**Overhead grab crane for waste-to-energy plants**

**Who needs it and why**
- Incineration plants need a travelling crane with a grab bucket. It mixes unsorted household refuse in the bunker and feeds the furnace hoppers.
- Operators sit in a fixed control room; nobody rides on the crane.
- 30 cranes a year, each with its runway.

**Performance**
- Capacity 12.5 t on the ropes, of which 7.2 t is refuse; grab volume 8 m³
- Grab centre covers at least 20 m across the hall and 60 m along it; lift at least 25 m
- Hoisting and cross travel at least 40 m/min, long travel at least 60 m/min
- Grab closes within 25 s and stays shut without power; the load stays up too
- Every load is weighed

**The hall**
- Rail centres 28.5 m apart; 13 bays of 6 m with corbels on both walls
- Rail top 1.13 m above the corbel seats
- Right wall: no corbels at 24 and 30 m from the near end. Seats are 0.9 m lower across that gap and in the first bay.
- Right wall face 862 mm outside the rail; it runs on 7 m past the near end of the runway
- Roof clear to 4.5 m above rail top
- Highest static wheel load 250 kN
- Hopper mouths 6 m square
- Similar cranes may share the runway

**Constraints**
- Girder sag under the loaded trolley at most 1/1,000 of the span
- 380 V three-phase, 185 kW for the main drives
- Round-the-clock duty, class A8, in wet, dusty, corrosive air
- Guard rails to ISO 14122-3

**Maker**
- A crane works with plate cutting to 6 m, forming, welding, heat treatment, painting, boring and milling, and lathes to 300 mm swing. Foundries, forges, gear makers, moulders and trade catalogues supply the rest.

# The design

**What the load asks**

I start from the grab, because everything above carries it. Refuse is tangled and full of hard lumps. A two-jaw clamshell must drive two long lips through it; six narrow tines put the force on six points. A rope-closed grab needs no power on board, but its closing ropes also pull it up out of the heap, so its own weight limits the bite. I choose six tines, each with its own hydraulic cylinder, and a motor and pump inside the grab. One valve feeds all six in parallel, so a tine that meets a lump waits while the others close.

A 110 mm bore at 18 MPa pushes with 171 kN. The lever about the tine's hinge is 0.476 m open and 0.526 m shut, which gives 81 kN·m per tine open and 90 kN·m shut. Six strokes of 562 mm take 32 litres; a 71 cm³ pump at 1,470 rpm gives 104 l/min, so closing takes about 19 s, leakage included. At full pressure the pump's power limiter slows it. Pilot-operated check valves hold the tines shut without power.

The shut cylinders pull the central column upward with about 6 × 150 = 900 kN. At its smallest ring, the row of air slots, about 1,500 mm of 12 mm wall remains, so the mean stress is 50 MPa. Twelve ribs under the tank deck lead this pull out to the hinge lugs.

**Two girders, not one**

I budget 5.3 t for the grab. Adding up the plates gives about 5.7 t, with 12.6 t for the trolley and 33.7 t for the bridge. I size with these heavier estimates: trolley, grab and refuse come to 25.5 t.

The 4.5 m of headroom lets the trolley run on top of the girders, with the ropes hanging between them. Each girder is a box 1,535 mm deep with 500 × 20 flanges and 8 mm webs, I = 1.59 × 10¹⁰ mm⁴. Half the trolley load, 125 kN at mid-span, bends it 18 mm, or 1/1,580 of the span. A single girder of this section would sag 36 mm, or 1/790, and the trolley would have to hang off its side. The near girder also carries the walkway; with its own weight it sees about 1,300 kN·m, which is 63 MPa. The web splices are welded with wedge-shaped gaps, 2.6 mm wider at the top, for a camber of a thousandth of the span.

The trolley's end position is 12 m from the middle. It then puts 92% of its load on one end beam: (23.5 + 16.9) t over two wheels, or 198 kN each on average. On a 630 mm wheel and an 80 mm rail head, with 64 mm of it flat, that is 4.9 N/mm². The trolley wheels carry 63 kN each on average. Our lathe stops them at 250 mm, so I give them a 65 mm rail head, which keeps them at 4.8 N/mm². A 45 mm head would bring nearly 7.

**The gap in the right wall**

An ordinary 6 m runway girder is a 1,000 mm I-section. Across the missing corbels the lower seats allow 1,900 mm, and three lengths are spliced into one 18 m girder. Nothing holds it sideways there, so I add a second web on the wall side and make it a box. Two cranes standing buffer to buffer bend it with about 2,500 kN·m, own weight included, or 80 MPa. The first bay's seats are as low, so its girder is as deep, with one web.

**One motor, two drums**

A single drum would need four rope lengths side by side, and all ropes would leave on one side. Two drums turning opposite ways let the ropes leave 1,530 mm apart and converge on the grab, which steadies it. A bought reducer with two outputs keeps the drums in step.

The load is 12.9 t × 9.81 = 127 kN, and at a radius of 315 mm this needs 40 kN·m. A motor of 132 kW at 990 rpm gives 1,273 N·m; through 39.75:1, less 5% loss, that is 48 kN·m at 49 m/min. Each reducer output is rated at 32 kN·m and needs about 20. Two disc brakes of 1,800 N·m hold 143 kN·m at the drums, so either alone still holds the load. Each 22 mm rope carries 32 kN. At full depth nearly three turns stay on the drum.

The drums are beyond our lathe. Bars welded round a plain shell would make grooves too, but with flat bottoms, on which the ropes wear faster. So the gear maker turns the shells from rolled 40 mm plate, with round grooves 8 mm deep and 25 mm of wall left under them; each comes out 14 kg heavier than a plain one with bars. We weld in hub and webs, then finish the hub bore and the coupling face. A barrel coupling carries the reducer end and lets the drum slide; the bearing at the other end locates it and stands on a load cell.

For long travel, each side has 7.5 kW through 41:1, which gives 6.1 kN at the tread and 70 m/min. Crane and refuse weigh about 59 t; with rolling resistance taken at 0.8%, 7.5 kN remain to accelerate them at 0.13 m/s². Cross travel has one 7.5 kW motor at 23:1, with cardan shafts to two wheels: 8.5 kN and 50 m/min.

**How it is made and put together**

At 30 a year nothing pays for press tools. Plates are laser-cut, or flame-cut where they are 60 mm thick, then bent where needed, welded and painted. The trolley's upper frame is sawn box tube; the grab's cap and the dome over the hoist's overspeed switch are spun. Pads under the machinery are milled after the trolley frame is welded, since welding pulls it out of level. Axles, the grab's pins and drum stubs are turned from 42CrMo4 and ground. Gears, drum shells, large wheels, motors, cylinders, couplings and rails are bought.

Girders bolt to the end beams with 32 M24 bolts and eight dowels, reamed with the bridge squared. The festoon tracks go up with the runway and the far girder. The trolley goes on complete but for its festoon saddle, with its ropes wound on, and the grab is hung last. The bridge's wheel sets sit in half seats that open toward the beam's end: take off the end cap, the bearing housings' bolts and, at a driven wheel, the gearmotor, jack the beam, and the set rolls out whole.

Power comes along the right wall in a festoon whose carriers park mostly beyond the near stops, then by a second festoon to the trolley. The grab's cable winds on a drum chained to the left rope drum. Both wind at 630 mm, so cable and rope move together; a clutch slips at 450 N·m, before the cable is pulled with 1.5 kN.

**Check against the brief**

The model that follows doesn't have the deck's missing railings or the drive side's wider step yet; both must be in it before it is released.

- Refuse 7.2 t: the hoist has the torque. Capacity 12.5 t: missed by 0.4 t, because the grab comes out heavy. I therefore rate the crane at 12.9 t, the load that the sums above already use. Its overload cut-out is set to match once a finished grab has been weighed, since its 5.7 t is only added up. Until then the cut-out stays at 12.5 t, and 6.8 t of refuse keeps within it. The buyer has yet to agree to 12.9 t; otherwise the grab must lose 0.4 t.
- Volume 8 m³: to be tested; the shells' inner line, swept round, encloses about 8.8 m³, but gaps of up to 1.0 m between the shells will drop loose refuse. If less than 8 m³ stays in, the shells must be wider.
- Coverage and lift: met, 24 m across, 70 m along and 30 m of lift, for 20, 60 and 25 m. Each further crane on the runway takes 6.6 m of the length: one leaves 63.5 m, but two leave 57 m, which is too little, so the buyer must say how many will share it.
- Speeds: met, 49, 50 and 70 m/min for 40, 40 and 60. Closing: met on calculation at 19 s, to be tested in refuse. Even at 18 MPa all the way, closing in the 25 s allowed takes 23 kW, which the 30 kW motor can give.
- Holding without power: met by brakes and check valves.
- Weighing: load cells fitted; accuracy to be tested.
- Sag: met, 1/1,580 for 1/1,000. Wheel load: met, about 200 kN on average. One wheel would reach the limit of 250 kN only with the end beam's whole load 0.68 m off centre; the reducer, the heaviest piece to one side, shifts it 0.08 m.
- Headroom: met; the highest point is the festoon's wall plates at 3.95 m, below 4.5 m. Hopper: met, the open grab is 5.15 m across, the mouth 6 m.
- Drives: met, the main motors total 184.5 of 185 kW.
- Duty A8 in wet, corrosive air: not shown. The fatigue life of welds and shafts has to be worked out before release; wear and paint to be tested.
- Guard rails: met on the trolley's service platform, along the walkway and on the trolley's lower steps, at 1.1 m. On the last two, the service platform's 1,070 mm posts would reach only 1.0 m, because 100 mm of each goes down the end of its bracket; theirs are 1,170 mm long. The gate onto the walkway is as high as the railing. Missed at the deck's near edge and the sides next to it, which have none of their own. Work there needs a harness. On the drive side the deck leaves only 145 mm of step clear. The deck's open edges must get railings 1.1 m high, outside the hoist brakes and the cable drum that overhang it, and with a gate at the way up from the steps. At the near edge they must leave room to draw off the height limiter's hood, which is 0.6 m long. The drive side's step must reach further out; how far it can, with the trolley at its end position, has to be worked out.
- Total mass with runway is budgeted at 102.4 t; the summed pieces come out about 10% higher, so they must lose some 10 t or the budget must be raised.

design.py (build123d, millimetres) builds the pieces and their assembly, and ends with product, the parts list, where each made piece names the folder of its shop programs. Its other words: bodies: what moves as one, the first standing still; joins: how the copies of a body hold; joints: a tree, each at 0 in the pose drawn; stops: copies that meet at the end of a range; loops: pins that close a linkage; couples: gears, screws, belts and cables; cables: drawn only; order: each copy with the way it comes from, and how far; show: about six seconds of the product at work; stands: false if it is held, hung or bolted down; mounted: what a wall, door or bench holds; digs: goes into the ground; carries: the load of its use; yearly: how many are made in a year; spec: the ratings, loads, sizes and flows of such a product; drives: what moves each axis; tools: tool points with their payload. Part 1 of 6:

FILE: design.py
"""Double-girder refuse crane, 12.9 t x 28.5 m, with a motor-hydraulic orange-peel grab of 8 m3.

x runs along the girders, y along the runway. Heights count from the top of the runway rail, those of the grab from just under its tips.
"""
import math
from collections import defaultdict, namedtuple
from contextlib import contextmanager

from build123d import *


# ---- Pose and travel
SPAN = 28500
RAIL_HEIGHT = 9770  # above the underside of the grab; the bunker lies below it
TROLLEY_X = -7250
LIFT_UP, LIFT_DOWN = 4000, 26000
TROLLEY_REACH = 12000  # to each side
TINE_OPEN = 58
PAYLOAD = 7200  # kg of refuse: the capacity less the grab

# ---- Standard parts
Thread = namedtuple("Thread", "pitch hole flats head")
M = {3: Thread(0.5, 3.2, 5.5, 2), 8: Thread(1.25, 9, 13, 5.3), 10: Thread(1.5, 11, 16, 6.4), 12: Thread(1.75, 14, 18, 7.5), 14: Thread(2, 14.2, 21, 8.8),
     16: Thread(2, 18, 24, 10), 20: Thread(2.5, 22, 30, 12.5), 24: Thread(3, 26, 36, 15)}  # ISO 4017
PORT_PITCH = {16: 1.5, 24: 1.5, 33: 2}  # grease nipples, oil plugs and fittings, DIN 3852
DOWEL_D, CASE_DOWEL_D, DOWEL_L = 20, 16, 45  # ISO 2338
SUNK_HEAD, SUNK_CONE = 26.9, 7.45  # ISO 10642 M12
Key = namedtuple("Key", "name w h in_shaft in_hub length")
KEY = {60: Key("Key 18", 18, 11, 7, 4.4, 80), 70: Key("Key 20", 20, 12, 7.5, 4.9, 140), 80: Key("Key 22", 22, 14, 9, 5.4, 90),
       110: Key("Key 28", 28, 16, 10, 6.4, 180), 130: Key("Key 32", 32, 18, 11, 7.4, 155)}  # DIN 6885 A, by shaft
TWIN_KEYS = (0, 180)  # each drum asks for 20 kN m, which takes two opposite keys beside the shrink fit
Rail = namedtuple("Rail", "head foot high web toe crown")
QU80, A65 = Rail(80, 130, 130, 32, 20, 35), Rail(65, 175, 75, 38, 10, 30)
CLIP_LAP = 18
TRACK_H, TRACK_W, TRACK_WEB, TRACK_T = 140, 80, 5.5, 9  # rolled I 14
# A cartridge: its bearing, spigot, flange, bolts, nose and lip seal, and the seat and collar of its shaft
Cartridge = namedtuple("Cartridge", "name bore od width race spigot deep flange flange_t pcd bolt nose high seal seal_w seat collar spacer")
LARGE = Cartridge("Large", 120, 180, 46, 148, 210, 30, 290, 29, 252, 16, 204, 45, 150, 12, 130, 144, 32)  # bearing 23024
SMALL = Cartridge("Small", 70, 125, 38, 96, 150, 22, 220, 18, 186, 12, 146, 42, 90, 10, 80, 92, 20)  # bearing BS2-2214
SEAT_TILT = 22.5  # a wheel's cartridges lie in half seats, which open toward the end and so far downward
BEARING_SET_BACK, END_FLOAT = 2, 0.6
BELL_T = 5  # flange of an encoder
PRESS, HUB_PRESS = 0.09, 0.06  # shrink fits of wheels, drum stubs and barrel couplings, and of the slimmer hubs
RING_FIT = 0.02  # bearing seats, m5 and N7
LARGE_JOURNAL, SMALL_JOURNAL = (size.bore + RING_FIT for size in (LARGE, SMALL))
SEAL_SQUEEZE = 0.4  # of a rubber jacket 1 thick, on the diameter
PIN_PLAY = 0.2
LEAD_IN = 1
ROOT_GAP = 0.08  # of welds along curved faces
JOINT_GRIND = 0.4  # comes off a joint face after welding

# ---- Runway: it runs to the hall's far wall; the other cranes on it are left out
RUNWAY_FROM, RUNWAY_SPAN, RUNWAY_SPANS, RUNWAY_RAILS = -8000, 6000, 13, 8
RUNWAY_L = RUNWAY_SPANS * RUNWAY_SPAN
RUNWAY_TO, RUNWAY_RAIL_L = RUNWAY_FROM + RUNWAY_L, RUNWAY_L / RUNWAY_RAILS  # no rail joint lies over a girder's end
RUNWAY_W, RUNWAY_T, RUNWAY_WEB_H, RUNWAY_WEB_T = 500, 20, 960, 12
BOX_SPANS, BACK_WEB_X, BOX_END = (3, 4, 5), 220, 100  # the long girder is a box, with a second web on the wall's side
DEEP_WEB_H, DEEP_SPANS = 1860, (0, *BOX_SPANS)  # where the right wall has no column, the girder is deeper
STIFFENER_PITCH, STIFFENER_T = 1000, 10
RUNWAY_CLIP_PITCH = 750
STOP_SET_BACK, STOP_T = 600, 20
FEED_X, FEED_Z, FEED_TRACK_L, FEED_TRACKS = 14480, 3620, 12000, 7  # the runway festoon's track
WALL_X, WALL_PITCH, WALL_BRACKETS, WALL_PLATE_T = 15100, 3600, 24, 12
FEED_FROM = RUNWAY_TO - FEED_TRACKS * FEED_TRACK_L + 500
FEED_CARRIERS = 20
SADDLE_R, SADDLE_W, SADDLE_T, SADDLE_DROP = 140, 300, 4, 300
ARM = 80  # square tube of the festoon's arms
DROP_L = 700
MAST, MAST_Y, MAST_TOP = 200, 320, 3500

# ---- Girders
GAUGE = 4000
GIRDER_LOW, GIRDER_DEPTH = -250, 1535
GIRDER_TOP = GIRDER_LOW + GIRDER_DEPTH
FLANGE_W, FLANGE_T, WEB_T, WEB_GAP = 500, 20, 8, 440
WEB_LOW, WEB_TOP = GIRDER_LOW + FLANGE_T, GIRDER_TOP - FLANGE_T
WEB_FACE = WEB_GAP / 2 + WEB_T
KNEE_X, KNEE_ANGLE, KNEE_R = 13450, 35, 60
GIRDER_END = 14460
TOP_PLATES, WEB_L, BOTTOM_L, MIDDLE_PLATES = 7, 6000, 5500, 3  # their splices are staggered
WEB_SPLICE, FLANGE_SPLICE = MIDDLE_PLATES * WEB_L / 2, MIDDLE_PLATES * BOTTOM_L / 2
# Camber: the root gap of each of a web's four splices is set 2.6 wider at the top, which lifts the middle by a thousandth of the span.
# The girders are drawn straight, as they lie under their load
BAY, BAYS = 1400, 20  # posts, brackets and full diaphragms
DIAPHRAGM_T, SHORT_DIAPHRAGM = 6, 400
ANGLE, ANGLE_T, ANGLE_L, ANGLES = 63, 6, 5400, 5  # web stiffeners
TROLLEY_RAIL_L, MIDDLE_RAIL_L, GIRDER_CLIP_PITCH = 9590, 6 * BAY, BAY / 2  # the welded rail joints lie over diaphragms
TROLLEY_RAIL_TOP = GIRDER_TOP + A65.high
WALK_EDGE, WALK_Z, WALK_T, FASCIA_TOP, WALK_L, WALK_PLATES = 1200, 795, 5, 1130, 5760, 5
STRINGER_OUTS, STRINGER_T, STRINGER_H, STRINGER_L = (275, 660), 8, 50, 5480  # flats under the floor
BRACKET_T = 8
POST_ROOT = 100  # a post reaches so far below its floor, down the end of its bracket
POST, POST_L, HANDRAIL, KNEE_RAIL, KNEE_RAIL_Z = 50, 1070, 30, 20, 600
PANEL_L, PANEL_POST_L, PANEL_KNEE_Z, PANEL_FOOT_T, TOE_H = 990, 1070, 585, 10, 100  # a railing 1100 high that stands on its floor, ISO 14122-3
PANEL_X, PANEL_Y, FOOT_SET_BACK = 14275, PANEL_L / 2 - POST - WALK_EDGE, 65  # across the ends of the walkway; the foot clears its upturned edge
GATE_PIVOT, GATE_L, GATE_LOW, GATE_TOP, GATE_BAR = 40, 815, 570, 1100, 30
BOX_SHELF_Z, BOX_SHELF_W, BOX_SHELF_T = 1250, 260, 12
LAMP_XS, LAMP_OUT, LAMP_BOLTS = (-11240, -6960, -1900, 1520, 6580, 11660), 1000, [(0, -50), (0, 50)]
SIGN_X, SIGN_W, SIGN_H = -1440, 500, 640
GALLOWS_PITCH, GALLOWS_COUNT, GALLOWS_T = 2780, 11, 12  # the trolley's festoon
FESTOON_Y, FESTOON_Z, FESTOON_L, FESTOON_CARRIERS = 2800, 2020, 9300, 6

# ---- End beams
WHEEL_D, WHEEL_HUB, WHEELBASE = 630, 200, 5200
TREAD_SINK = 0.03  # the crane's weight presses the tread into the rail
BEAM_LOW, BEAM_TOP, BEAM_HALF, BEAM_W, BEAM_FACE, BEAM_WEB_T, BEAM_T = 90, 790, 2980, 360, 160, 16, 20
BEAM_DIAPHRAGMS, BEAM_DIAPHRAGM_T = (-2130, -1780, -600, 600, 1780, 2130), 10
FORK_L, FORK_SLOT_W, FORK_SLOT_L, FORK_R = WHEELBASE - 50, 190, 620, 50  # the bottom plate forks round each wheel and holds the webs against its side force
JOINT_T, JOINT_W, JOINT_Z = 20, 760, 450
PAD_T, PAD_H = 30 - JOINT_GRIND, 600
STRIP_W, STRIP_YS = 110, (-315, 315)  # two strips on each end of a girder are milled to the span after welding
JOINT_X = SPAN / 2 - BEAM_FACE - PAD_T - 2 * JOINT_T
STRIP_BOLTS = [(0, z) for z in (-250, -110, 110, 250)]
JOINT_BOLTS, JOINT_DOWELS = [(y, z) for y in STRIP_YS for _, z in STRIP_BOLTS], [(y, 0) for y in STRIP_YS]  # the dowels are reamed with the bridge squared
BUFFER_Z, BUFFER_D, BUFFER_L, BUFFER_GRID = 560, 315, 315, 315
CLEAT_W, CLEAT_H, CLEAT_Z, CLEAT_BOLTS = 80, 280, 620, [(50, -100), (50, 100)]  # the caps unbolt, so that a wheel set rolls out at the end
CAP_BOLTS = [(side * (BEAM_FACE + x), CLEAT_Z + z) for side in (-1, 1) for x, z in CLEAT_BOLTS]
SWEEP_BOLTS, SWEEP_GAP, DROP_GAP, DROP_STOP_T = [(-60, 170), (60, 170)], 15, 10, 25  # if a wheel breaks, a drop stop meets the rail first
TORQUE_ARM, TORQUE_PIN_D, TORQUE_SHANK_D, TORQUE_PIN_TAIL = (130, 390), 40, 80, 10  # the pin from the axle; it goes through both webs
DRIVE_FACE, DRIVE_HUB = 225, 250

# ---- Trolley
TROLLEY_WHEEL_D = 250  # 315 is more than the lathe swings
TROLLEY_WHEEL_HUB, TROLLEY_BASE = 140, 3000
AXLE_Z = TROLLEY_RAIL_TOP + TROLLEY_WHEEL_D / 2
SILL_LOW, SILL_TOP, SILL_HALF, SILL_FACE, SILL_T, SILL_W = 1372, 1772, 1670, 110, 12, 260
TROLLEY_BUFFER_Z, TROLLEY_BUFFER_D, TROLLEY_BUFFER_L, TROLLEY_BUFFER_GRID = 1570, 125, 118, 150
SILL_CAP_T, SILL_CLEAT_H, SILL_BOTTOM_Z, SILL_STOP_T = 16, 90, 1384, 16
SILL_CAP_BOLTS = [(-65, 0), (0, 0), (65, 0)]
SILL_CLEAT_Z = SILL_TOP - SILL_T - SILL_CLEAT_H / 2
TROLLEY_STOP_X = TROLLEY_REACH + SILL_HALF + SILL_CAP_T + TROLLEY_BUFFER_L
TIE_X, TIE_W, TIE_H, TIE_Z = 1250, 200, 300, 1560
BOLSTER_L, BOLSTER_W, BOLSTER_H = 1900, 150, 250
FRAME_L, FRAME_W, FRAME_H, FRAME_Y = 2850, 200, 350, 2050
FRAME_Z = SILL_TOP + BOLSTER_H + FRAME_H / 2
DECK_T = 12
DECK = SILL_TOP + BOLSTER_H + FRAME_H + DECK_T
DECK_LEFT, DECK_RIGHT, DECK_NEAR, DECK_FAR = -1530, 1450, -2200, 2700  # its far end is the railed service platform
FRAME_FACE, OUTRIGGER_PITCH = FRAME_Y + FRAME_W / 2, 900
ROPE_SLOT_W, ROPE_SLOT_L = 200, 1600
STEP_EDGES, STEP_W, STEP_L, STEP_POSTS = (-1680, 1880), 420, 4260, (-1800, -600, 600, 1800)
TOW_X = -900
DRIVE_PAD_T, DRIVE_PAD_YS, DRIVE_BOLT_ZS = 20, (-170, 170), (-55, 170)
DRIVE_BOLTS = [(y, z) for y in DRIVE_PAD_YS for z in DRIVE_BOLT_ZS]
DRIVE_SHAFT_END, TROLLEY_AXLE_END = 260, 270
HUB_BORE, HUB_SEAT = 60, 115  # of flanges, brake disc, sprockets and slip rings
FLANGE_HUB, CARDAN_D, CARDAN_PCD, CARDAN_T = 120, 180, 155.5, 14  # cardan flange DIN 180, eight bolts M14

# ---- Hoist
HOIST_X, DRUM_SPREAD, HOIST_Z = 150, 900, DECK + 540
DRUM_XS = (HOIST_X - DRUM_SPREAD / 2, HOIST_X + DRUM_SPREAD / 2)
Stage = namedtuple("Stage", "pinion wheel start width")  # pitch diameters, and the place along the shafts
FAST, SLOW, LAY_D = Stage(92, 512, -140, 100), Stage(126, 900, -30, 160), 100
LAY_X = DRUM_XS[0] - (SLOW.pinion + SLOW.wheel) / 2
MOTOR_X = LAY_X - (FAST.pinion + FAST.wheel) / 2
REDUCER_Y, CASE_HALF, CASE_FACE, CASE_T, CASE_R = 1380, 165, 185, 16, 400
CASE_LEFT, CASE_RIGHT, CASE_RIDGE, CASE_HIGH, CASE_SLOPE = -1260, 1100, -520, 490, 22
SEAT_T = 25  # pads and feet of the machinery; the pads are milled level after the frame is welded
CASE_LOW = DECK + 2 * SEAT_T - HOIST_Z
CASE_FEET, CASE_FOOT_W, CASE_FOOT_L, CASE_BOLT_Y = (-980, -570, 150, 960), 150, 560, 235
CASE_BOLTS, CASE_DOWEL = [(0, -CASE_BOLT_Y), (0, CASE_BOLT_Y)], (48, 250)  # the dowels are reamed with the drums in line
SPLIT_W, SPLIT_T, SHAFT_PLAY, MESH_GAP = 40, 25, 0.1, 0.1
HAND_COVER_X, HAND_COVER_L, HAND_COVER_W, BREATHER_X, SIGHT_Z = -200, 360, 260, 300, -230
ROPE_D, DRUM_D, GROOVE_PITCH, GROOVES, GROOVES_FROM, FREE_GROOVES = 22, 630, 25, 19, 290, 3
ROPE_X, ROPE_Y = (DRUM_SPREAD + DRUM_D) / 2, GROOVES_FROM + FREE_GROOVES * GROOVE_PITCH
BARREL_D, BARREL_T, DRUM_END = DRUM_D - ROPE_D, 25, 905
GROOVE_R, GROOVE_DEPTH = 12, 8  # the lands stand proud of the barrel, whose wall stays whole under the grooves
DRUM_RIM_D, DRUM_WEB_T, DRUM_WEBS, DRUM_FACE_T, DRUM_HUB_D, DRUM_HUB_L = 720, 20, (715, 875), 35 - JOINT_GRIND, 220, 200
STUB_END = 1290
CIRCLIP_T, CIRCLIP_GROOVE_D, CIRCLIP_GROOVE_W = 4, 116, 4.15  # DIN 471 for shaft 120
CLAMP_AT, CLAMP_ANGLES = 805, (-20, -60)
KEEP_D, KEEP_WALL, KEEP_L, KEEP_GAP, KEEP_ANGLE = 60.3, 4, 1480, 10, 45  # the bar that keeps a slack rope in its grooves
KEEP_OUT, KEEP_ARMS, KEEP_T, KEEP_BOLTS = 480, 160, 10, [(0, -120), (0, 0), (0, 120)]
COUPLING_BORE, COUPLING_D, COUPLING_FLATS, COUPLING_PCD, COUPLING_PILOT = 110, 510, 460, 460, 400  # drum face to SEB 666 212
COUPLING_PLAY, DRUM_CHEEK_R, DRUM_CHEEK_L, DRUM_CHEEK_T = 0.1, 272, 250, 20
PEDESTAL_FACE, CELL_H, RETAINER_T = 1080, 100, 20
PAD_W, SEAT_PITCH, SEAT_GAUGE = 70, 400, 130  # a brake or a pedestal stands on two pads
SEAT_BOLTS = [(x * SEAT_PITCH / 2, y * SEAT_GAUGE / 2) for x in (-1, 1) for y in (-1, 1)]
CELL_BOLTS = [(x, y) for x in (-110, 110) for y in (-58, 58)]
MOTOR_FACE, MOTOR_H, MOTOR_FEET, MOTOR_C, MOTOR_SHAFT, MOTOR_FOOT_T = -850, 315, 508, 216, 170, 35  # IEC 315 L
STOOL_W, STOOL_H, STOOL_L = 120, 200, 660
BRAKE_OUT, DISC_D, DISC_T, DISC_FROM_FACE = 285, 450, 30, 75
SHAFT_GUARD_R, SHAFT_GUARD_T, SHAFT_GUARD_X, SHAFT_GUARD_Z, SHAFT_GUARD_Y, SHAFT_GUARD_L = 235, 2, MOTOR_X + 10, HOIST_Z + 100, 145, 2030
SHAFT_FOOT_T, SHAFT_FOOT_PITCH, SHAFT_FEET = 6, 1050, [(SHAFT_GUARD_X + side * (SHAFT_GUARD_R + 20), 175) for side in (-1, 1)]
SHAFT_GUARD_BOLTS = [(x, y + end * SHAFT_FOOT_PITCH / 2) for x, y in SHAFT_FEET for end in (-1, 1)]
CHAIN_PITCH, ROLLER_D, SPROCKET_TEETH, CHAIN_RUN, SPROCKET_FROM, SPROCKET_HUB, CHAIN_AT = 25.4, 15.88, 44, 67, 1135, 100, 1215  # chain 16B-1
SET_SCREW_AT, REEL_DROP = 35, 120
REEL_X, REEL_Z = DRUM_XS[0] + math.sqrt((CHAIN_RUN * CHAIN_PITCH) ** 2 - REEL_DROP ** 2), HOIST_Z - REEL_DROP
CHAIN_SLOPE = -math.degrees(math.asin(REEL_DROP / (CHAIN_RUN * CHAIN_PITCH)))
# The chain guard is a round pot over each sprocket, and a slim duct round each strand
POT_R, POT_T, POT_DEPTH, POT_BACK_T, POT_LIP, POT_HOLE, POT_LEG, GUARD_FOOT_T = 230, 3, 60, 6, 5, 132, 90, 10
CHAIN_DUCT, CHAIN_DUCT_T, CHAIN_DUCT_FROM, DUCT_NOTCH = 50, 2.5, 125, (41, 64)  # the notch in degrees from the line of the chain
CHAIN_DUCT_L = CHAIN_RUN * CHAIN_PITCH - 2 * CHAIN_DUCT_FROM
POT_FROM, POT_PILLAR_D, POT_PCD = CHAIN_AT - CHAIN_DUCT / 2, 20, 424
GUARD_FOOT_Y, GUARD_FOOT_BOLTS = -1235, [(x, -38) for x in (-28, 28)]
CHAIN_GUARD_BOLTS = [(x + u, GUARD_FOOT_Y + v) for x in (DRUM_XS[0], REEL_X) for u, v in GUARD_FOOT_BOLTS]
TAKE_UP = 10  # the cable drum shifts so far each way to set the chain
CABLE_D, REEL_HALF, REEL_T, REEL_FLANGE_T, REEL_FACE, REEL_WEB_AT = 32, 300, 6, 12, 420, 150
REEL_Y, REEL_D = REEL_FACE - PEDESTAL_FACE, DRUM_D - CABLE_D
REEL_STUB_D, REEL_TURNS, REEL_PITCH, REEL_GUIDE, GUIDE_TURNS, GUIDE_BARS = 88, 15, 33, 6, 17, 6
DEAD_END, REEL_ENTRY_W, REEL_ENTRY = REEL_HALF - CABLE_D / 2 - 1, 36, (125, 175)  # the cable comes out at the near flange; 1.9 turns stay on at full depth
CABLE_CLAMP_TURN, CABLE_CLAMP_T, CABLE_CLAMP_BOLTS = 200, 30, [(355, -25), (355, 25)]
SLIP_BOLTS = [(REEL_X + x, 130) for x in (80, 150)]
HOOD_D, HOOD_T, HOOD_FROM, HOOD_L, HOOD_PCD, STAND_T, HOOD_RING_T = 500, 3, 1320, 600, 550, 12, 8
DOME_D, DOME_T, DOME_L, DOME_R, DOME_PCD = 680, 2, 440, 200, 730  # over the left drum's overspeed switch
STAND_RIM, LIMITER_LEAD, DOME_LEAD = 18, 200, 290  # the leads go through the stands so far under the axes
LIMIT_PCD, LIMITER_Y, LIMITER_BOLTS = 230, -1370, [(x, -30) for x in (-150, 150)]
BOX_BOLTS = [(-330, 0), (330, 0)]
TROLLEY_BOX, WEIGH_BOX, TRANSMITTER, SWITCH_DUCT = (-200, 1900), (180, -1500), (180, -1680), (300, 2245)
BOX_DEPTH, BOX_H, GLAND_H, GLAND_XS, BUTTON_X = 240, 400, 40, (-220, -130, -40, 50), 220
DUCT, DECK_SLOTS = (13800, 700), [(420, 1830), (-450, -1780)]  # cable ways
BOARD_TERMINALS, GLAND_Z = [(0, -33), (-30, 33), (30, 33)], 24
WEIGH_BOLTS, BOARD_L, BOARD_W, BOARD_T, BOARD_Z = [(-115, 0), (115, 0)], 120, 80, 1.6, 18
BOARD_HOLES = [(x, y) for x in (-54, 54) for y in (-34, 34)]
SWITCH_BOLTS, SWITCH_PAD_L, SWITCH_PAD_T = [(-50, 0), (50, 0)], 150, 15
SWITCH_H, MAGNET_H, SWITCH_GAP = 105, 60, 25  # the switch answers within 50
BRIDGE_SWITCH_X, TROLLEY_SWITCH_Y = 170, SILL_FACE + SWITCH_PAD_L / 2  # from their rails
BRIDGE_MAGNETS, TROLLEY_MAGNETS = (300, 3500), (200, 1700)  # stop and slow down, before the buffers meet
RANGER_Y = 2850
BRIDGE_EARTH, TROLLEY_EARTH, GRAB_EARTH, LUG_PALM = (-400, 80), (230, 2170), (75, 128), 4
DUCT_D, GROMMET_WALL = 110, 4

# ---- Grab
TINES, FIRST_TINE = 6, 30
HINGE, KNUCKLE, ANCHOR = (620, 2080), (1200, 2120), (470, 3430)  # radius and height of a tine's pin and of its cylinder's two
HINGE_PIN, CYLINDER_PIN = 80, 60
# A course is the inner face of a bent plate: its start, its heading, and then lengths and (radius, angle) turns to the left
SHELL = ((260, 95), 3, [500, (700, 50), 240, (150, 35), 160, (720, 49), 770])
BACK = ((260, 45), 1, [560, (850, 52), 300, (150, 33), 170, (900, 28), 710])
SHELL_T, CHEEK_T, TINE_W, STRAP_W = 12, 16, 200, 224
GRAB_Z = SHELL_T - BACK[0][1] - RAIL_HEIGHT
PETAL = (112, 235, 315, 365, 375, 320, 150, 112)  # half the width of the shell at each end of its legs
RIBS_AT, RIB_T = (1150, 1480), 12
HEEL_R, EAR_R, BOSS_D, BUSH_OD, BUSH_FLANGE = 115, 90, 140, 100, 8
TIP_T, TIP_L, TIP_W, TIP_BEVEL, TIP_BLUNT = 60, 220, 145, 20, 8
LUG_T, LUG_GAP = 25, 242
TANK_FLATS, TANK_LOW, TANK_TOP, TANK_T, TANK_R, TANK_DECK_D, TANK_DECK_T = 920, 1980, 2600, 12, 36, 1320, 25
TANK_FLOOR_T, TANK_RIM, TANK_HOLE_D, TANK_COVER_T, TANK_COVER_PCD = 20, 14, 460, 16, 510
TANK_RIBS, TANK_RIB_FROM, TANK_RIB_H, TANK_RIB_T = 2 * TINES, 250, 400, 15  # under the deck, they lead the column's pull to the hinge lugs
COLUMN_D, COLUMN_T, COLUMN_TOP, CROWN_D, CROWN_T = 660, 12, 3560, 1130, 25
COLUMN_LOW = TANK_TOP + TANK_DECK_T
COVER_D, COVER_T, COVER_PCD, COVER_BOLTS = 880, 60, 800, 12
CROWN_TOP, CARRIER_T = COLUMN_TOP + CROWN_T, 12
COVER_LOW = CROWN_TOP + CARRIER_T
COVER_TOP = COVER_LOW + COVER_T
CAP_R, CAP_RIM, CAP_H, CAP_T, CAP_HOLE, CAP_PCD = 430, 550, 140, 3, 400, 600
CAP_DEPTH, PILLAR_D, PILLAR_L = CAP_H - 2, 30, CROWN_TOP + CAP_H - COVER_TOP
SWING_Z, EYE_T, CROSSBEAM_T, CHAIN_X, CHAIN_Z = 3850, 30, 60, 400, 4070
EYE_GAP, EYE_HALF, CROSSBEAM_UNDER, SWING = CROSSBEAM_T + 1, 170, 95, 5
SWING_STOP_H = SWING_Z - COVER_TOP - CROSSBEAM_UNDER / math.cos(math.radians(SWING)) - EYE_HALF * math.tan(math.radians(SWING))
SHACKLE_T, LEG_L = 69.8, 900
KEEPER_T, KEEPER_W, KEEPER_BITE, KEEPER_PITCH = 10, 40, 9, 70  # DIN 15058
BORE, ROD_D, STROKE, BARREL_OD, CYLINDER_L, CYLINDER_EYE_W, EYE_BUSH_OD = 110, 70, 570, 133, 780, 164, 75
# Grease goes from a nipple in each pin's head to the middle of the pin, along the grooves of the bushes, and out past their seals
PIN_HEAD, NIPPLE_RECESS_D, NIPPLE_RECESS, NIPPLE_THREAD, GREASE_BORE, GREASE_HOLE, GREASE_TURN = 20, 34, 14, 12, 14.5, 8, -30
GREASE_GROOVE_W, GREASE_GROOVE, PIVOT_SEAL_OD, PIVOT_SEAL_W = 4, 1.5, {HINGE_PIN: 90, CYLINDER_PIN: 68}, 4
GUARD_D, GUARD_T, GUARD_FROM, GUARD_L, GUARD_SCREWS = 152, 4, 90, 650, (14, 46)
PORTS_AT, PORT_OUT = (105, 155), 105
HOSE_ZS, HOSE_HOLE = (3470, 3520), 32
PUMP_PCD, FILLER_AT = 350, (-420, 0)
RISER_R, RISER_TURN, SENSOR_TURN, RETURN_TURN = 245, 90, 55, 150  # hoses and leads beside the motor
FILTER_R, FILTER_TURN = 420, 120  # outside the column, in a corner of the tank
AIR_Z, VENT_Z, VENT_D = 2700, 3380, 60  # the pump motor's air goes in above a baffle and out at the foot
AIR_SLOT_W, AIR_SLOT_L, AIR_SLOT_STEP, DRAIN_D = 12, 100, 5, 24  # the step in degrees
BAFFLE_Z, BAFFLE_T, BAFFLE_PCD, LEDGE_T = 3310, 3, 580, 12
HATCH_TURN, HATCH_HALF, HATCH_Z, HATCH_H, HATCH_T, HATCH_LAP = 60, 22, 3040, 440, 4, 4  # on the far side; half its width and its lap in degrees
WINDOW_R = 50  # the corners of the opening behind the hatch
PUMP_COUPLING = (-160, -20)
FILTER_BOLTS = [(0, -70), (0, 70)]
VALVE_BOLTS = [(x, y) for x in (-60, 60) for y in (-60, 60)]
PLUG_X, PLUG_BOLTS, PLUG_Z, SHELF_T = 760, [(0, -125), (0, 125)], 3660, 12

# ---- Turned pieces: where they start along z, then each diameter and where it ends; keyways by shaft and middle
Turned = namedtuple("Turned", "start outside inside keyways", defaults=((), ()))


def shoulder(size, face):
    return face - size.deep + BEARING_SET_BACK


def axle(size, face, hub, drive=None):
    inner = shoulder(size, face)
    outer = inner + size.width + 2
    journal = LARGE_JOURNAL if size is LARGE else SMALL_JOURNAL
    steps = [(journal, -inner), (size.seat + PRESS, hub / 2), (size.collar, inner), (journal, outer)]
    if not drive:
        return Turned(-outer, steps, (), [(size.seat, 0)])
    d, start, end = drive
    return Turned(-end, [(d, -start), *steps], (), [(size.seat, 0), (d, -(start + end) / 2)])


def cartridge(s):
    seat = BEARING_SET_BACK - s.deep + s.width + END_FLOAT
    return Turned(-s.deep, [(s.spigot - 0.1, 0), (s.flange, s.flange_t), (s.nose, s.high)],
                  [(s.od - RING_FIT, seat), (s.od - 12, s.high - s.seal_w - 4), (s.seal, s.high)])


def pin(d, grip):
    return Turned(-grip / 2 - PIN_HEAD, [(d + 14, -grip / 2), (d - PIN_PLAY, grip / 2 + 24)])


def sealed_bush(d, od, width):
    seat = width / 2 - PIVOT_SEAL_W - LEAD_IN
    return Turned(-width / 2, [(od + PRESS, width / 2)], [(PIVOT_SEAL_OD[d], -seat), (d, seat), (PIVOT_SEAL_OD[d], width / 2)])


def pitch_wheel(shaft, stage, d):
    """A gear of the reducer, drawn without its teeth"""
    return [(shaft, stage.start), (d - MESH_GAP, stage.start + stage.width)]


OUTPUT_SHOULDER, INPUT_SHOULDER, INPUT_TAIL = 245, 230, shoulder(SMALL, CASE_FACE) + SMALL.width + 2
PIN_GRIP = {"hinge": LUG_GAP + 2 * LUG_T, "cylinder": TINE_W, "swing": EYE_GAP + 2 * EYE_T}
TURNED = {
    "bridge_idler_axle": axle(LARGE, BEAM_FACE, WHEEL_HUB),
    "bridge_drive_axle": axle(LARGE, BEAM_FACE, WHEEL_HUB, (70, DRIVE_FACE, 450)),
    "trolley_idler_axle": axle(SMALL, SILL_FACE, TROLLEY_WHEEL_HUB),
    "trolley_drive_axle": axle(SMALL, SILL_FACE, TROLLEY_WHEEL_HUB, (HUB_BORE, TROLLEY_AXLE_END - HUB_SEAT, TROLLEY_AXLE_END)),
    "large_cartridge": cartridge(LARGE),
    "small_cartridge": cartridge(SMALL),
    "large_wheel_cartridge": cartridge(LARGE),
    "small_wheel_cartridge": cartridge(SMALL),
    "bearing_retainer": Turned(-RETAINER_T, [(LARGE.flange, 0), (LARGE.od - 0.2, BEARING_SET_BACK)], [(LARGE.od - 16, BEARING_SET_BACK)]),
    "large_spacer": Turned(0, [(LARGE.collar, LARGE.spacer)], [(LARGE.seat + 0.3, LARGE.spacer)]),
    "small_spacer": Turned(0, [(SMALL.collar, SMALL.spacer)], [(SMALL.seat + 0.3, SMALL.spacer)]),
    "torque_pin": Turned(-BEAM_FACE - TORQUE_PIN_TAIL, [(TORQUE_SHANK_D, DRIVE_FACE + 80), (TORQUE_PIN_D - 0.1, DRIVE_FACE + 160)]),
    "companion_flange": Turned(0, [(100, FLANGE_HUB - 20), (CARDAN_D, FLANGE_HUB)], [(HUB_BORE - HUB_PRESS, FLANGE_HUB)]),
    "input_shaft": Turned(-INPUT_TAIL, [*pitch_wheel(SMALL.bore, FAST, FAST.pinion), (SMALL.bore, INPUT_SHOULDER), (HUB_BORE, 340)], (), [(HUB_BORE, 285)]),
    "lay_shaft": Turned(-CASE_FACE, [*pitch_wheel(LAY_D, FAST, FAST.wheel), *pitch_wheel(LAY_D, SLOW, SLOW.pinion), (LAY_D, CASE_FACE)]),
    "output_shaft": Turned(-CASE_FACE, [*pitch_wheel(LARGE.bore, SLOW, SLOW.wheel), (LARGE.bore, OUTPUT_SHOULDER), (COUPLING_BORE, 435)], (), [(COUPLING_BORE, 340)]),
    "drum_hub": Turned(0, [(DRUM_HUB_D, DRUM_HUB_L)], [(LARGE.seat, DRUM_HUB_L)]),
    "drum_stub": Turned(DRUM_END - DRUM_HUB_L, [(LARGE.seat + PRESS, DRUM_END), (LARGE.collar, shoulder(LARGE, PEDESTAL_FACE)),
                                                (LARGE_JOURNAL, SPROCKET_FROM), (HUB_BORE, STUB_END)], (), [(HUB_BORE, SPROCKET_FROM + 55)]),
    "reel_stub": Turned(REEL_WEB_AT - 15, [(REEL_STUB_D, shoulder(SMALL, REEL_FACE)), (SMALL_JOURNAL, SPROCKET_FROM + REEL_Y), (HUB_BORE, 585)], [(34, 585)],
                        [(HUB_BORE, SPROCKET_FROM + REEL_Y + 55)]),
    "hinge_boss": Turned(-STRAP_W / 2, [(BOSS_D, STRAP_W / 2)], [(BUSH_OD, STRAP_W / 2)]),
    "hinge_bush": Turned(-80, [(BUSH_OD + PRESS, 0), (130, BUSH_FLANGE)],
                         [(HINGE_PIN, BUSH_FLANGE - PIVOT_SEAL_W - LEAD_IN), (PIVOT_SEAL_OD[HINGE_PIN], BUSH_FLANGE)]),
    "eye_bush": sealed_bush(CYLINDER_PIN, EYE_BUSH_OD, CYLINDER_EYE_W),
    "swing_bush": sealed_bush(HINGE_PIN, BUSH_OD, CROSSBEAM_T),
    "hinge_pin": pin(HINGE_PIN, PIN_GRIP["hinge"]),
    "cylinder_pin": pin(CYLINDER_PIN, PIN_GRIP["cylinder"]),
    "swing_pin": pin(HINGE_PIN, PIN_GRIP["swing"]),
}


# ---- Geometry that several pieces share
def sin(a):
    return math.sin(math.radians(a))


def cos(a):
    return math.cos(math.radians(a))


def tan(a):
    return math.tan(math.radians(a))


def polar(r, a, centre=(0, 0)):
    return centre[0] + r * cos(a), centre[1] + r * sin(a)


def ring_of(pcd, count, first=45):
    return [polar(pcd / 2, first + 360 * k / count) for k in range(count)]


def row(pitch, count, middle=0):
    return [middle + pitch * (k - (count - 1) / 2) for k in range(count)]


def square(side):
    return [(x, y) for x in (-side / 2, side / 2) for y in (-side / 2, side / 2)]


def wheel_bolts(size):
    """They stand round the half seat, which opens toward x."""
    return ring_of(size.pcd, 8, 90)[:4]


def shifted(spots, x, y):
    return [(u + x, v + y) for u, v in spots]


def leg_length(leg, t, k=0.5):
    return math.radians(leg[1]) * (leg[0] + k * t) if isinstance(leg, tuple) else leg


def along(course, t, way, out=0):
    """Point and heading at that way along the middle of a bent plate of thickness t, `out` from its inner face."""
    spot, heading, legs = course
    for k, leg in enumerate(legs):
        run = way if k == len(legs) - 1 else min(way, leg_length(leg, t))
        if isinstance(leg, tuple):
            centre = polar(leg[0], heading + 90, spot)
            heading += leg[1] * run / leg_length(leg, t)
            spot = polar(leg[0], heading - 90, centre)
        else:
            spot = polar(run, heading, spot)
        way -= run
    return polar(out, heading - 90, spot), heading


def trace(course, t, out):
    """Draws the line that lies `out` from a course, and gives its ends."""
    way = 0
    for leg in course[2]:
        a, b, c = (along(course, t, way + f * leg_length(leg, t), out)[0] for f in (0, 0.5, 1))
        ThreePointArc(a, b, c) if isinstance(leg, tuple) else Line(a, c)
        way += leg_length(leg, t)
    return along(course, t, 0, out)[0], c


CARDAN_BOLTS = ring_of(CARDAN_PCD, 8, 22.5)

# ---- Bent plates: course, thickness and width
Bent = namedtuple("Bent", "course t width")
KNEE_BACK = KNEE_R * tan(KNEE_ANGLE / 2)
TANK_FLAT = (TANK_FLATS - 2 * TANK_T - 2 * TANK_R) * tan(30)
SHAFT_GUARD_LEG = SHAFT_GUARD_Z - DECK - SHAFT_FOOT_T
BENT = {
    "bottom_flange_end": Bent(((FLANGE_SPLICE, WEB_LOW), 0, [KNEE_X - FLANGE_SPLICE - KNEE_BACK, (KNEE_R, KNEE_ANGLE),
                              (JOINT_X - KNEE_X - FLANGE_T * sin(KNEE_ANGLE) - 0.2) / cos(KNEE_ANGLE) - KNEE_BACK]), FLANGE_T, FLANGE_W),
    "walkway_plate": Bent(((WALK_T - WALK_EDGE, FASCIA_TOP), -90, [FASCIA_TOP - WALK_Z - 8, (8, 90), WALK_EDGE - WALK_T - 8 - 255]), WALK_T, WALK_L),
    "trolley_step": Bent(((-STEP_W, WALK_T), 0, [STEP_W - WALK_T - 8, (8, 90), 100]), WALK_T, STEP_L),
    "end_saddle": Bent(((SADDLE_R - SADDLE_T, -40), 90, [40, (SADDLE_R - SADDLE_T, 180), 40]), SADDLE_T, SADDLE_W),
    "tank_half": Bent(((TANK_FLATS / 2 - TANK_T, 0), 90, [TANK_FLAT / 2, (TANK_R, 60), TANK_FLAT, (TANK_R, 60), TANK_FLAT, (TANK_R, 60), TANK_FLAT / 2]),
                      TANK_T, TANK_TOP - TANK_LOW),
    "rod_guard": Bent((polar(GUARD_D / 2 - GUARD_T, -89), 1, [(GUARD_D / 2 - GUARD_T, 178)]), GUARD_T, GUARD_L),
    "shaft_guard": Bent(((SHAFT_GUARD_X + SHAFT_GUARD_R, DECK + SHAFT_FOOT_T), 90, [SHAFT_GUARD_LEG, (SHAFT_GUARD_R, 180), SHAFT_GUARD_LEG]), SHAFT_GUARD_T, SHAFT_GUARD_L),
    "hatch": Bent((polar(COLUMN_D / 2, -HATCH_HALF - 2 * HATCH_LAP), 90 - HATCH_HALF - 2 * HATCH_LAP, [(COLUMN_D / 2, 2 * HATCH_HALF + 4 * HATCH_LAP)]), HATCH_T, HATCH_H + 60),
    "tine_back": Bent(BACK, SHELL_T, STRAP_W),
    "tine_shell": Bent(SHELL, SHELL_T, 800),
}
# ---- Rolled shells: outside diameter, thickness and length
ROLLED = {
    "chain_guard_rim": (2 * POT_R, POT_T, POT_DEPTH),
    "reel_barrel": (REEL_D, REEL_T, 2 * REEL_HALF),
    "hood_shell": (HOOD_D, HOOD_T, HOOD_L),
    "grab_column": (COLUMN_D, COLUMN_T, COLUMN_TOP - COLUMN_LOW),
}
# ---- Box tubes: width, height, wall and length; their corners have twice the wall as radius
TUBES = {
    "post": (POST, POST, 3, POST_L + POST_ROOT),
    "panel_post": (POST, POST, 3, PANEL_POST_L),
    "gate_post": (POST, POST, 3, GATE_TOP + GATE_BAR - PANEL_FOOT_T),
    "handrail": (POST, HANDRAIL, 2.5, (2 * PANEL_X - POST) / WALK_PLATES),
    "knee_rail": (KNEE_RAIL, KNEE_RAIL, 2, (2 * PANEL_X + POST) / WALK_PLATES),
    "panel_handrail": (POST, HANDRAIL, 2.5, PANEL_L),
    "panel_knee_rail": (KNEE_RAIL, KNEE_RAIL, 2, PANEL_L),
    "trolley_handrail": (POST, HANDRAIL, 2.5, STEP_L),
    "trolley_knee_rail": (KNEE_RAIL, KNEE_RAIL, 2, STEP_L),
    "wall_arm": (ARM, ARM, 5, WALL_X - FEED_X + 60),
    "drop_arm": (ARM, ARM, 5, DROP_L),
    "tow_arm": (ARM, ARM, 5, FESTOON_Y + SADDLE_W / 2 + ARM + 20 - FRAME_FACE),
    "deck_outrigger": (ARM, ARM, 5, DECK_FAR - FRAME_FACE),
    "tow_mast": (MAST, MAST, 6, MAST_TOP - BEAM_TOP),
    "trolley_tie": (TIE_W, TIE_H, 8, GAUGE - 2 * SILL_FACE),
    "bolster": (BOLSTER_W, BOLSTER_H, 8, BOLSTER_L),
    "frame_side": (FRAME_W, FRAME_H, 8, FRAME_L),
    "frame_end": (FRAME_W, FRAME_H, 8, 2 * FRAME_Y - FRAME_W),
    "frame_bearer": (FRAME_W, FRAME_H, 8, FRAME_L - 2 * FRAME_W),
    "motor_stool": (STOOL_W, STOOL_H, 10, STOOL_L),
    "chain_duct": (CHAIN_DUCT, CHAIN_DUCT, CHAIN_DUCT_T, CHAIN_DUCT_L + CHAIN_DUCT),
    "plug_post": (ARM, 40, 4, PLUG_Z - COLUMN_TOP - SHELF_T),
}


def outline(*corners):
    Polygon(*corners, align=None)


def area(x0, x1, y0, y1, r=0, mode=Mode.ADD):
    with Locations(((x0 + x1) / 2, (y0 + y1) / 2)):
        RectangleRounded(x1 - x0, y1 - y0, r, mode=mode) if r else Rectangle(x1 - x0, y1 - y0, mode=mode)


def discs(d, spots, mode=Mode.ADD):
    with Locations(*spots):
        Circle(d / 2, mode=mode)


def holes(d, spots=((0, 0),)):
    discs(d, spots, Mode.SUBTRACT)


def wheel_seats(size, base, axle):
    """Half seats at both ends of a web, whose lower corners are cut away."""
    (a, b), far = polar(size.spigot / 2, 90 - SEAT_TILT), 3 * size.spigot
    for end in (-1, 1):
        corner = [(end * (base / 2 + x), axle + y) for x, y in ((a, b), (-a, -b), (-a, -far), (far, -far), (far, b))]
        Polygon(*corner[::end], align=None, mode=Mode.SUBTRACT)
        holes(size.spigot, [(end * base / 2, axle)])
        holes(size.bolt, [(end * (base / 2 + x), axle + y) for x, y in wheel_bolts(size)])


def block(x0, x1, y0, y1, z0, z1, mode=Mode.ADD):
    with Locations(((x0 + x1) / 2, (y0 + y1) / 2, (z0 + z1) / 2)):
        Box(abs(x1 - x0), abs(y1 - y0), abs(z1 - z0), mode=mode)


def rod(d, start, end, spots=((0, 0),), axis="Z", mode=Mode.ADD):
    """Cylinders along an axis; the spots are their other two coordinates, in the order x, y, z."""
    mid = (start + end) / 2
    with Locations(*[{"X": (mid, u, v), "Y": (u, mid, v), "Z": (u, v, mid)}[axis] for u, v in spots]):
        Cylinder(d / 2, abs(end - start), rotation={"X": (0, 90, 0), "Y": (90, 0, 0), "Z": (0, 0, 0)}[axis], mode=mode)


def bore(d, start, end, spots=((0, 0),), axis="Z"):
    rod(d, start, end, spots, axis, Mode.SUBTRACT)


def tapped(d, depth, *mouths):
    """Blind tapped holes; the z of each mouth points out of the metal."""
    core, drilled, top = (d - M[d].pitch) / 2, depth + 3 * M[d].pitch, (Align.CENTER, Align.CENTER, Align.MAX)
    with Locations(*mouths):
        Cylinder(d / 2, depth, align=top, mode=Mode.SUBTRACT)
        Cylinder(core, drilled, align=top, mode=Mode.SUBTRACT)
        with Locations((0, 0, -drilled)):
            Cone(0, core, core / tan(59), align=top, mode=Mode.SUBTRACT)


def hub_keyway(d, start, end, twin=False):
    block(-twin * (d / 2 + KEY[d].in_hub), d / 2 + KEY[d].in_hub, -KEY[d].w / 2, KEY[d].w / 2, start, end, Mode.SUBTRACT)


def shaft_keyway(d, middle, turn=0):
    with BuildSketch(Plane.YZ.rotated((0, 0, turn)).offset(d / 2 - KEY[d].in_shaft)) as slot:
        with Locations((0, middle)):
            SlotOverall(KEY[d].length + 0.4, KEY[d].w, rotation=90)
    extrude(slot.sketch, KEY[d].h, mode=Mode.SUBTRACT)


def stairs(start, steps, inward):
    """Radius and z along stepped diameters, with a lead-in on each edge that stands out."""
    corners, c = [], LEAD_IN * inward
    for k, (d, end) in enumerate(steps):
        proud = [not 0 <= i < len(steps) or (d - steps[i][0]) * inward > 0 for i in (k - 1, k + 1)]
        corners += [(d / 2 - c, start), (d / 2, start + LEAD_IN)] if proud[0] else [(d / 2, start)]
        corners += [(d / 2, end - LEAD_IN), (d / 2 - c, end)] if proud[1] else [(d / 2, end)]
        start = end
    return corners


def half_section(*corners):
    with BuildSketch(Plane.XZ) as half:
        outline(*corners)
    return half.sketch


def turned_section(shape):
    inside = stairs(shape.start, shape.inside, -1) if shape.inside else [(0, shape.start), (0, shape.outside[-1][1])]
    return half_section(*stairs(shape.start, shape.outside, 1), *inside[::-1])


def helical(corners, pitch, turns):
    """A section, given by radius and z, wound right-handed about z from the x axis."""
    radius, z = corners[0]
    path = Wire([Edge.make_helix(pitch, pitch * min(1, turns - k), radius, (0, 0, z + k * pitch)) for k in range(math.ceil(turns))])
    with BuildPart() as coil:
        sweep(half_section(*corners), path, is_frenet=True)
    return coil.part


def mirrored(part, plane):
    with BuildPart() as piece:
        add(part.mirror(plane))
    return piece.part


def bent_section(plate):
    with BuildSketch() as strip:
        with BuildLine():
            for a, b in zip(trace(plate.course, plate.t, 0), trace(plate.course, plate.t, plate.t)):
                Line(a, b)
        make_face()
    return strip.sketch


def turned(name, centre_taps=(), key_turns=(0,)):
    """A turned piece with its keyways, and tapped centres given as (thread, end) with end -1 or 1."""
    shape = TURNED[name]
    with BuildPart() as piece:
        revolve(turned_section(shape))
        for d, middle in shape.keyways:
            for turn in key_turns:
                shaft_keyway(d, middle, turn)
        for d, end in centre_taps:
            tapped(d, 2 * d, Location((0, 0, shape.outside[-1][1])) if end > 0 else Location((0, 0, shape.start), (180, 0, 0)))
    return piece.part


def bent(name):
    with BuildPart() as piece:
        extrude(bent_section(BENT[name]).moved(Pos(Z=-BENT[name].width / 2)), BENT[name].width, dir=(0, 0, 1))
    return piece.part


def rolled(name):
    d, t, length = ROLLED[name]
    with BuildPart() as piece:
        rod(d, 0, length)
        bore(d - 2 * t, 0, length)
    return piece.part


def box_tube(name):
    w, h, wall, length = TUBES[name]
    with BuildPart() as piece:
        with BuildSketch():
            RectangleRounded(w, h, 2 * wall)
            RectangleRounded(w - 2 * wall, h - 2 * wall, wall, mode=Mode.SUBTRACT)
        extrude(amount=length)
    return piece.part


def plain_plate(length, width, t, hole=0, spots=()):
    with BuildPart() as piece:
        with BuildSketch():
            Rectangle(length, width)
            if hole:
                holes(hole, spots)
        extrude(amount=t)
    return piece.part


def round_plate(d, t, *patterns):
    with BuildPart() as piece:
        with BuildSketch():
            Circle(d / 2)
            for pattern in patterns:
                holes(*pattern)
        extrude(amount=t)
    return piece.part


# ---- Runway
def make_runway_flange():
    return plain_plate(RUNWAY_W, RUNWAY_SPAN, RUNWAY_T)


def make_runway_web():
    return plain_plate(RUNWAY_SPAN, RUNWAY_WEB_H, RUNWAY_WEB_T)


def make_deep_runway_web():
    return plain_plate(RUNWAY_SPAN, DEEP_WEB_H, RUNWAY_WEB_T)


def runway_stiffener(high):
    with BuildPart() as piece:
        with BuildSketch() as blank:
            area(RUNWAY_WEB_T / 2, RUNWAY_W / 2 - 15, -high / 2, high / 2)
            chamfer(blank.vertices().group_by(Axis.X)[0], 30)
        extrude(amount=STIFFENER_T)
    return piece.part


def make_runway_stiffener():
    return runway_stiffener(RUNWAY_WEB_H)


def make_deep_runway_stiffener():
    return runway_stiffener(DEEP_WEB_H)


def make_runway_diaphragm():
    with BuildPart() as piece:
        with BuildSketch() as blank:
            area(-BACK_WEB_X, -RUNWAY_WEB_T / 2, -DEEP_WEB_H / 2, DEEP_WEB_H / 2)
            chamfer(blank.vertices(), 30)
        extrude(amount=STIFFENER_T)
    return piece.part


def crane_rail(rail, length):
    right = [(rail.foot / 2, 0), (rail.foot / 2, rail.toe), (rail.foot / 2 - CLIP_LAP - 2, rail.toe), (rail.web / 2, rail.toe + 10),
             (rail.web / 2, rail.high - rail.crown - 5), (rail.head / 2, rail.high - rail.crown), (rail.head / 2, rail.high)]
    with BuildPart() as piece:
        with BuildSketch() as section:
            outline(*right, *[(-x, y) for x, y in right[::-1]])
            fillet(section.vertices().group_by(Axis.Y)[-1], rail.head / 10)
        extrude(amount=length)
    return piece.part


def make_runway_rail():
    return crane_rail(QU80, RUNWAY_RAIL_L)


def make_trolley_rail():
    return crane_rail(A65, TROLLEY_RAIL_L)


def make_middle_trolley_rail():
    return crane_rail(A65, MIDDLE_RAIL_L)


def rail_clip(rail):
    with BuildPart() as piece:
        extrude(half_section((0, 0), (60, 0), (60, 10), (20, rail.toe + 16), (-CLIP_LAP, rail.toe + 16), (-CLIP_LAP, rail.toe), (0, rail.toe)), 50, both=True)
    return piece.part


def make_runway_clip():
    return rail_clip(QU80)


def make_girder_clip():
    return rail_clip(A65)


def make_runway_stop():
    with BuildPart() as piece:
        with BuildSketch():
            area(-200, 200, 0, QU80.high + BUFFER_Z + 180)
            area(-75, 75, -20, QU80.high + 10, 10, Mode.SUBTRACT)
        extrude(amount=STOP_T)
    return piece.part


def gusset(length, height, t):
    with BuildPart() as piece:
        with BuildSketch():
            outline((20, 0), (length, 0), (length, 25), (25, height), (0, height), (0, 20))
        extrude(amount=t)
    return piece.part


def make_runway_stop_gusset():
    return gusset(520, 800, STOP_T)


def make_trolley_stop():
    return plain_plate(250, 400, STOP_T)


def make_trolley_stop_gusset():
    return gusset(300, 380, STOP_T)


# ---- Festoons
def festoon_track(length):
    with BuildPart() as piece:
        with BuildSketch():
            area(-TRACK_WEB / 2, TRACK_WEB / 2, 0, TRACK_H)
            for z in (0, TRACK_H - TRACK_T):
                area(-TRACK_W / 2, TRACK_W / 2, z, z + TRACK_T)
        extrude(amount=length)
    return piece.part


def make_runway_track():
    return festoon_track(FEED_TRACK_L)


def make_girder_track():
    return festoon_track(FESTOON_L)


def make_wall_plate():
    return plain_plate(240, 300, WALL_PLATE_T, M[16].hole, square(180))


def make_wall_arm():
    return box_tube("wall_arm")


def make_drop_arm():
    return box_tube("drop_arm")

def make_tow_arm():
    return box_tube("tow_arm")


def make_tow_mast():
    return box_tube("tow_mast")


def make_end_saddle():
    return bent("end_saddle")


def make_saddle_cheek():
    with BuildPart() as piece:
        with BuildSketch():
            Circle(SADDLE_R - SADDLE_T - ROOT_GAP)
            area(-SADDLE_R, SADDLE_R, -SADDLE_R, -40, mode=Mode.SUBTRACT)
        extrude(amount=BRACKET_T)
    return piece.part


def make_festoon_gallows():
    reach, under = FESTOON_Y - GAUGE / 2 + 60, FESTOON_Z + TRACK_H
    with BuildPart() as piece:
        with BuildSketch():
            outline((WEB_FACE, 800), (300, 800), (470, 1100), (470, under - 100), (570, under), (reach, under), (reach, under + 60),
                    (340, under + 60), (340, 1290), (280, 1230), (WEB_FACE, 1230))
        extrude(amount=GALLOWS_T)
    return piece.part


def make_festoon_carrier():
    cheek, wheels = TRACK_W / 2 + 1, [(x, TRACK_T + 31.5) for x in (-80, 80)]
    with BuildPart() as piece:
        rod(2 * SADDLE_R, -SADDLE_W / 2 + 10, SADDLE_W / 2 - 10, [(0, -SADDLE_DROP)], "Y")
        bore(2 * (SADDLE_R - SADDLE_T), -SADDLE_W, SADDLE_W, [(0, -SADDLE_DROP)], "Y")
        block(-SADDLE_R, SADDLE_R, -SADDLE_W, SADDLE_W, -SADDLE_DROP - SADDLE_R, -SADDLE_DROP, Mode.SUBTRACT)
        block(-70, 70, -4, 4, -SADDLE_DROP + 110, -30)
        block(-180, 180, -25, 25, -45, -10)
        block(-125, 125, -cheek, cheek, -12, -1)
        for side in (-1, 1):
            block(-125, 125, side * cheek, side * (cheek + 8), -12, 70)
            rod(63, side * 14, side * (cheek - 4), wheels, "Y")
            rod(20, side * 14, side * (cheek + 16), wheels, "Y")
    return piece.part


# ---- Girders and walkway
def make_top_flange():
    return plain_plate(2 * GIRDER_END / TOP_PLATES, FLANGE_W, FLANGE_T)


def make_bottom_flange():
    return plain_plate(BOTTOM_L, FLANGE_W, FLANGE_T)


def make_bottom_flange_end():
    return bent("bottom_flange_end")


def make_girder_web():
    return plain_plate(WEB_L, WEB_TOP - WEB_LOW, WEB_T)


def make_girder_web_end():
    seat = BEAM_TOP + FLANGE_T
    with BuildPart() as piece:
        with BuildSketch() as blank:
            outline((WEB_SPLICE, WEB_LOW), (KNEE_X, WEB_LOW), (JOINT_X, WEB_LOW + (JOINT_X - KNEE_X) * tan(KNEE_ANGLE)), (JOINT_X, seat),
                    (GIRDER_END - 25, seat), (GIRDER_END - 25, WEB_TOP), (WEB_SPLICE, WEB_TOP))
            fillet(blank.vertices().sort_by_distance((KNEE_X, WEB_LOW, 0))[0], KNEE_R + 10)
            holes(DUCT_D, [DUCT])
        extrude(amount=WEB_T)
    return piece.part


def make_full_diaphragm():
    with BuildPart() as piece:
        with BuildSketch() as blank:
            area(-WEB_GAP / 2, WEB_GAP / 2, WEB_LOW + 50, WEB_TOP)
            chamfer(blank.vertices(), 25)
            area(-110, 110, 0, 700, 100, Mode.SUBTRACT)
            with Locations(*[(side * WEB_GAP / 2, WEB_TOP - SHORT_DIAPHRAGM - 60) for side in (-1, 1)]):
                Rectangle(2 * ANGLE, 80, mode=Mode.SUBTRACT)
        extrude(amount=DIAPHRAGM_T)
    return piece.part


def make_short_diaphragm():
    with BuildPart() as piece:
        with BuildSketch() as blank:
            area(-WEB_GAP / 2, WEB_GAP / 2, WEB_TOP - SHORT_DIAPHRAGM, WEB_TOP)
            chamfer(blank.vertices().group_by(Axis.Y)[-1], 25)
        extrude(amount=DIAPHRAGM_T)
    return piece.part


def make_web_stiffener():
    with BuildPart() as piece:
        with BuildSketch():
            area(0, ANGLE, 0, ANGLE_T)
            area(0, ANGLE_T, 0, ANGLE)
        extrude(amount=ANGLE_L)
    return piece.part


def make_joint_plate():
    with BuildPart() as piece:
        with BuildSketch():
            area(-JOINT_W / 2, JOINT_W / 2, 140, BEAM_TOP)
            holes(M[24].hole, shifted(JOINT_BOLTS + JOINT_DOWELS, 0, JOINT_Z))
        extrude(amount=JOINT_T)
    return piece.part


def make_girder_seat():
    return plain_plate(GIRDER_END - JOINT_X, FLANGE_W, FLANGE_T)


def make_girder_cap():  # with a vent
    return plain_plate(FLANGE_W - 20, WEB_TOP - BEAM_TOP - FLANGE_T, WEB_T, 12, [(0, -190)])


def make_walkway_bracket():
    top = WALK_Z - WALK_T
    with BuildPart() as piece:
        with BuildSketch() as blank:
            outline((-WALK_EDGE, top), (-WALK_EDGE, WALK_Z - POST_ROOT), (-WEB_FACE, top - 480), (-WEB_FACE, top))
            Polygon((-935, top - 90), (-WEB_FACE - 60, top - 385), (-WEB_FACE - 60, top - 90), align=None, mode=Mode.SUBTRACT)
            fillet(blank.face().inner_wires()[0].vertices(), 20)
            with Locations(*[(-out, top) for out in STRINGER_OUTS]):
                Rectangle(STRINGER_T + 0.5, 2 * STRINGER_H, mode=Mode.SUBTRACT)
        extrude(amount=BRACKET_T)
    return piece.part


def make_walkway_plate():
    return bent("walkway_plate")


def make_walkway_stringer():
    return plain_plate(STRINGER_T, STRINGER_H, STRINGER_L)


def make_lamp_pad():
    return plain_plate(80, 150, 15, 10, LAMP_BOLTS)


def make_lamp_body():
    with BuildPart() as piece:
        block(-35, 35, -70, 70, -8, 0)
        bore(M[10].hole, -8, 0, LAMP_BOLTS)
        revolve(half_section((0, -8), (0, -190), (85, -190), (85, -110), (60, -85), (16, -85), (16, -8)))
        rod(26, 70, 110, [(x, -150) for x in row(40, 2)], "Y")
    return piece.part


def make_lamp_shade():
    with BuildPart() as piece:
        revolve(half_section((0, -190), (80, -190), (160, -280), (200, -400), (200, -420), (0, -420)))
    return piece.part


def make_post():
    return box_tube("post")


def make_panel_post():
    return box_tube("panel_post")


def make_gate_post():
    return box_tube("gate_post")


def make_handrail():
    return box_tube("handrail")


def make_knee_rail():
    return box_tube("knee_rail")


def make_panel_handrail():
    return box_tube("panel_handrail")


def make_panel_knee_rail():
    return box_tube("panel_knee_rail")


def make_panel_foot():
    return plain_plate(PANEL_L, POST, PANEL_FOOT_T)


def make_short_panel_foot():
    return plain_plate(PANEL_L - FOOT_SET_BACK, POST, PANEL_FOOT_T)


def make_toe_board():
    return plain_plate(PANEL_L - 2 * POST - 30, TOE_H, WALK_T)


def make_gate_hinge():
    """About the pivot; its post stands toward x, and the gate shuts toward -x."""
    half, low, top = GATE_BAR / 2, GATE_LOW - GATE_BAR, GATE_TOP + GATE_BAR
    with BuildPart() as piece:
        block(GATE_PIVOT - 6, GATE_PIVOT, -19, 19, low, top)
        for z in (low, GATE_TOP):
            block(-half, GATE_PIVOT, -19, 19, z, z + GATE_BAR)
        rod(20, low, top)
        block(-80, GATE_PIVOT, half, half + 8, GATE_TOP - GATE_BAR, GATE_TOP)
        block(half, half + 8, -80, half, GATE_TOP - GATE_BAR, GATE_TOP)
    return piece.part


def make_gate():
    with BuildPart() as piece:
        with BuildSketch(Plane.XZ):
            area(-GATE_L, 0, GATE_LOW, GATE_TOP - 0.5)
            area(GATE_BAR - GATE_L, 0, GATE_LOW + GATE_BAR, GATE_TOP - GATE_BAR, mode=Mode.SUBTRACT)
        extrude(amount=GATE_BAR / 2 - 0.02, both=True)
        rod(GATE_BAR - 1, GATE_LOW, GATE_TOP - 0.5)
        bore(20.1, GATE_LOW, GATE_TOP)
    return piece.part


def make_box_shelf():
    """About the terminal box, whose back is toward -y."""
    with BuildPart() as piece:
        with BuildSketch():
            area(-PANEL_L / 2, PANEL_L / 2, -BOX_DEPTH / 2, BOX_SHELF_W - BOX_DEPTH / 2)
            holes(10, [*BOX_BOLTS, BRIDGE_EARTH])
        extrude(amount=BOX_SHELF_T)
    return piece.part


def make_shelf_gusset():
    return gusset(220, 100, BRACKET_T)


def make_sign():
    with BuildPart() as piece:
        with BuildSketch():
            RectangleRounded(SIGN_W, SIGN_H, 30)
        extrude(amount=3)
    return piece.part


# ---- End beams
def make_end_beam_top():
    with BuildPart() as piece:
        with BuildSketch():
            Rectangle(BEAM_W, 2 * (BEAM_HALF + BEAM_T))
            holes(10, shifted(SWITCH_BOLTS, 0, RANGER_Y))
        extrude(amount=BEAM_T)
    return piece.part
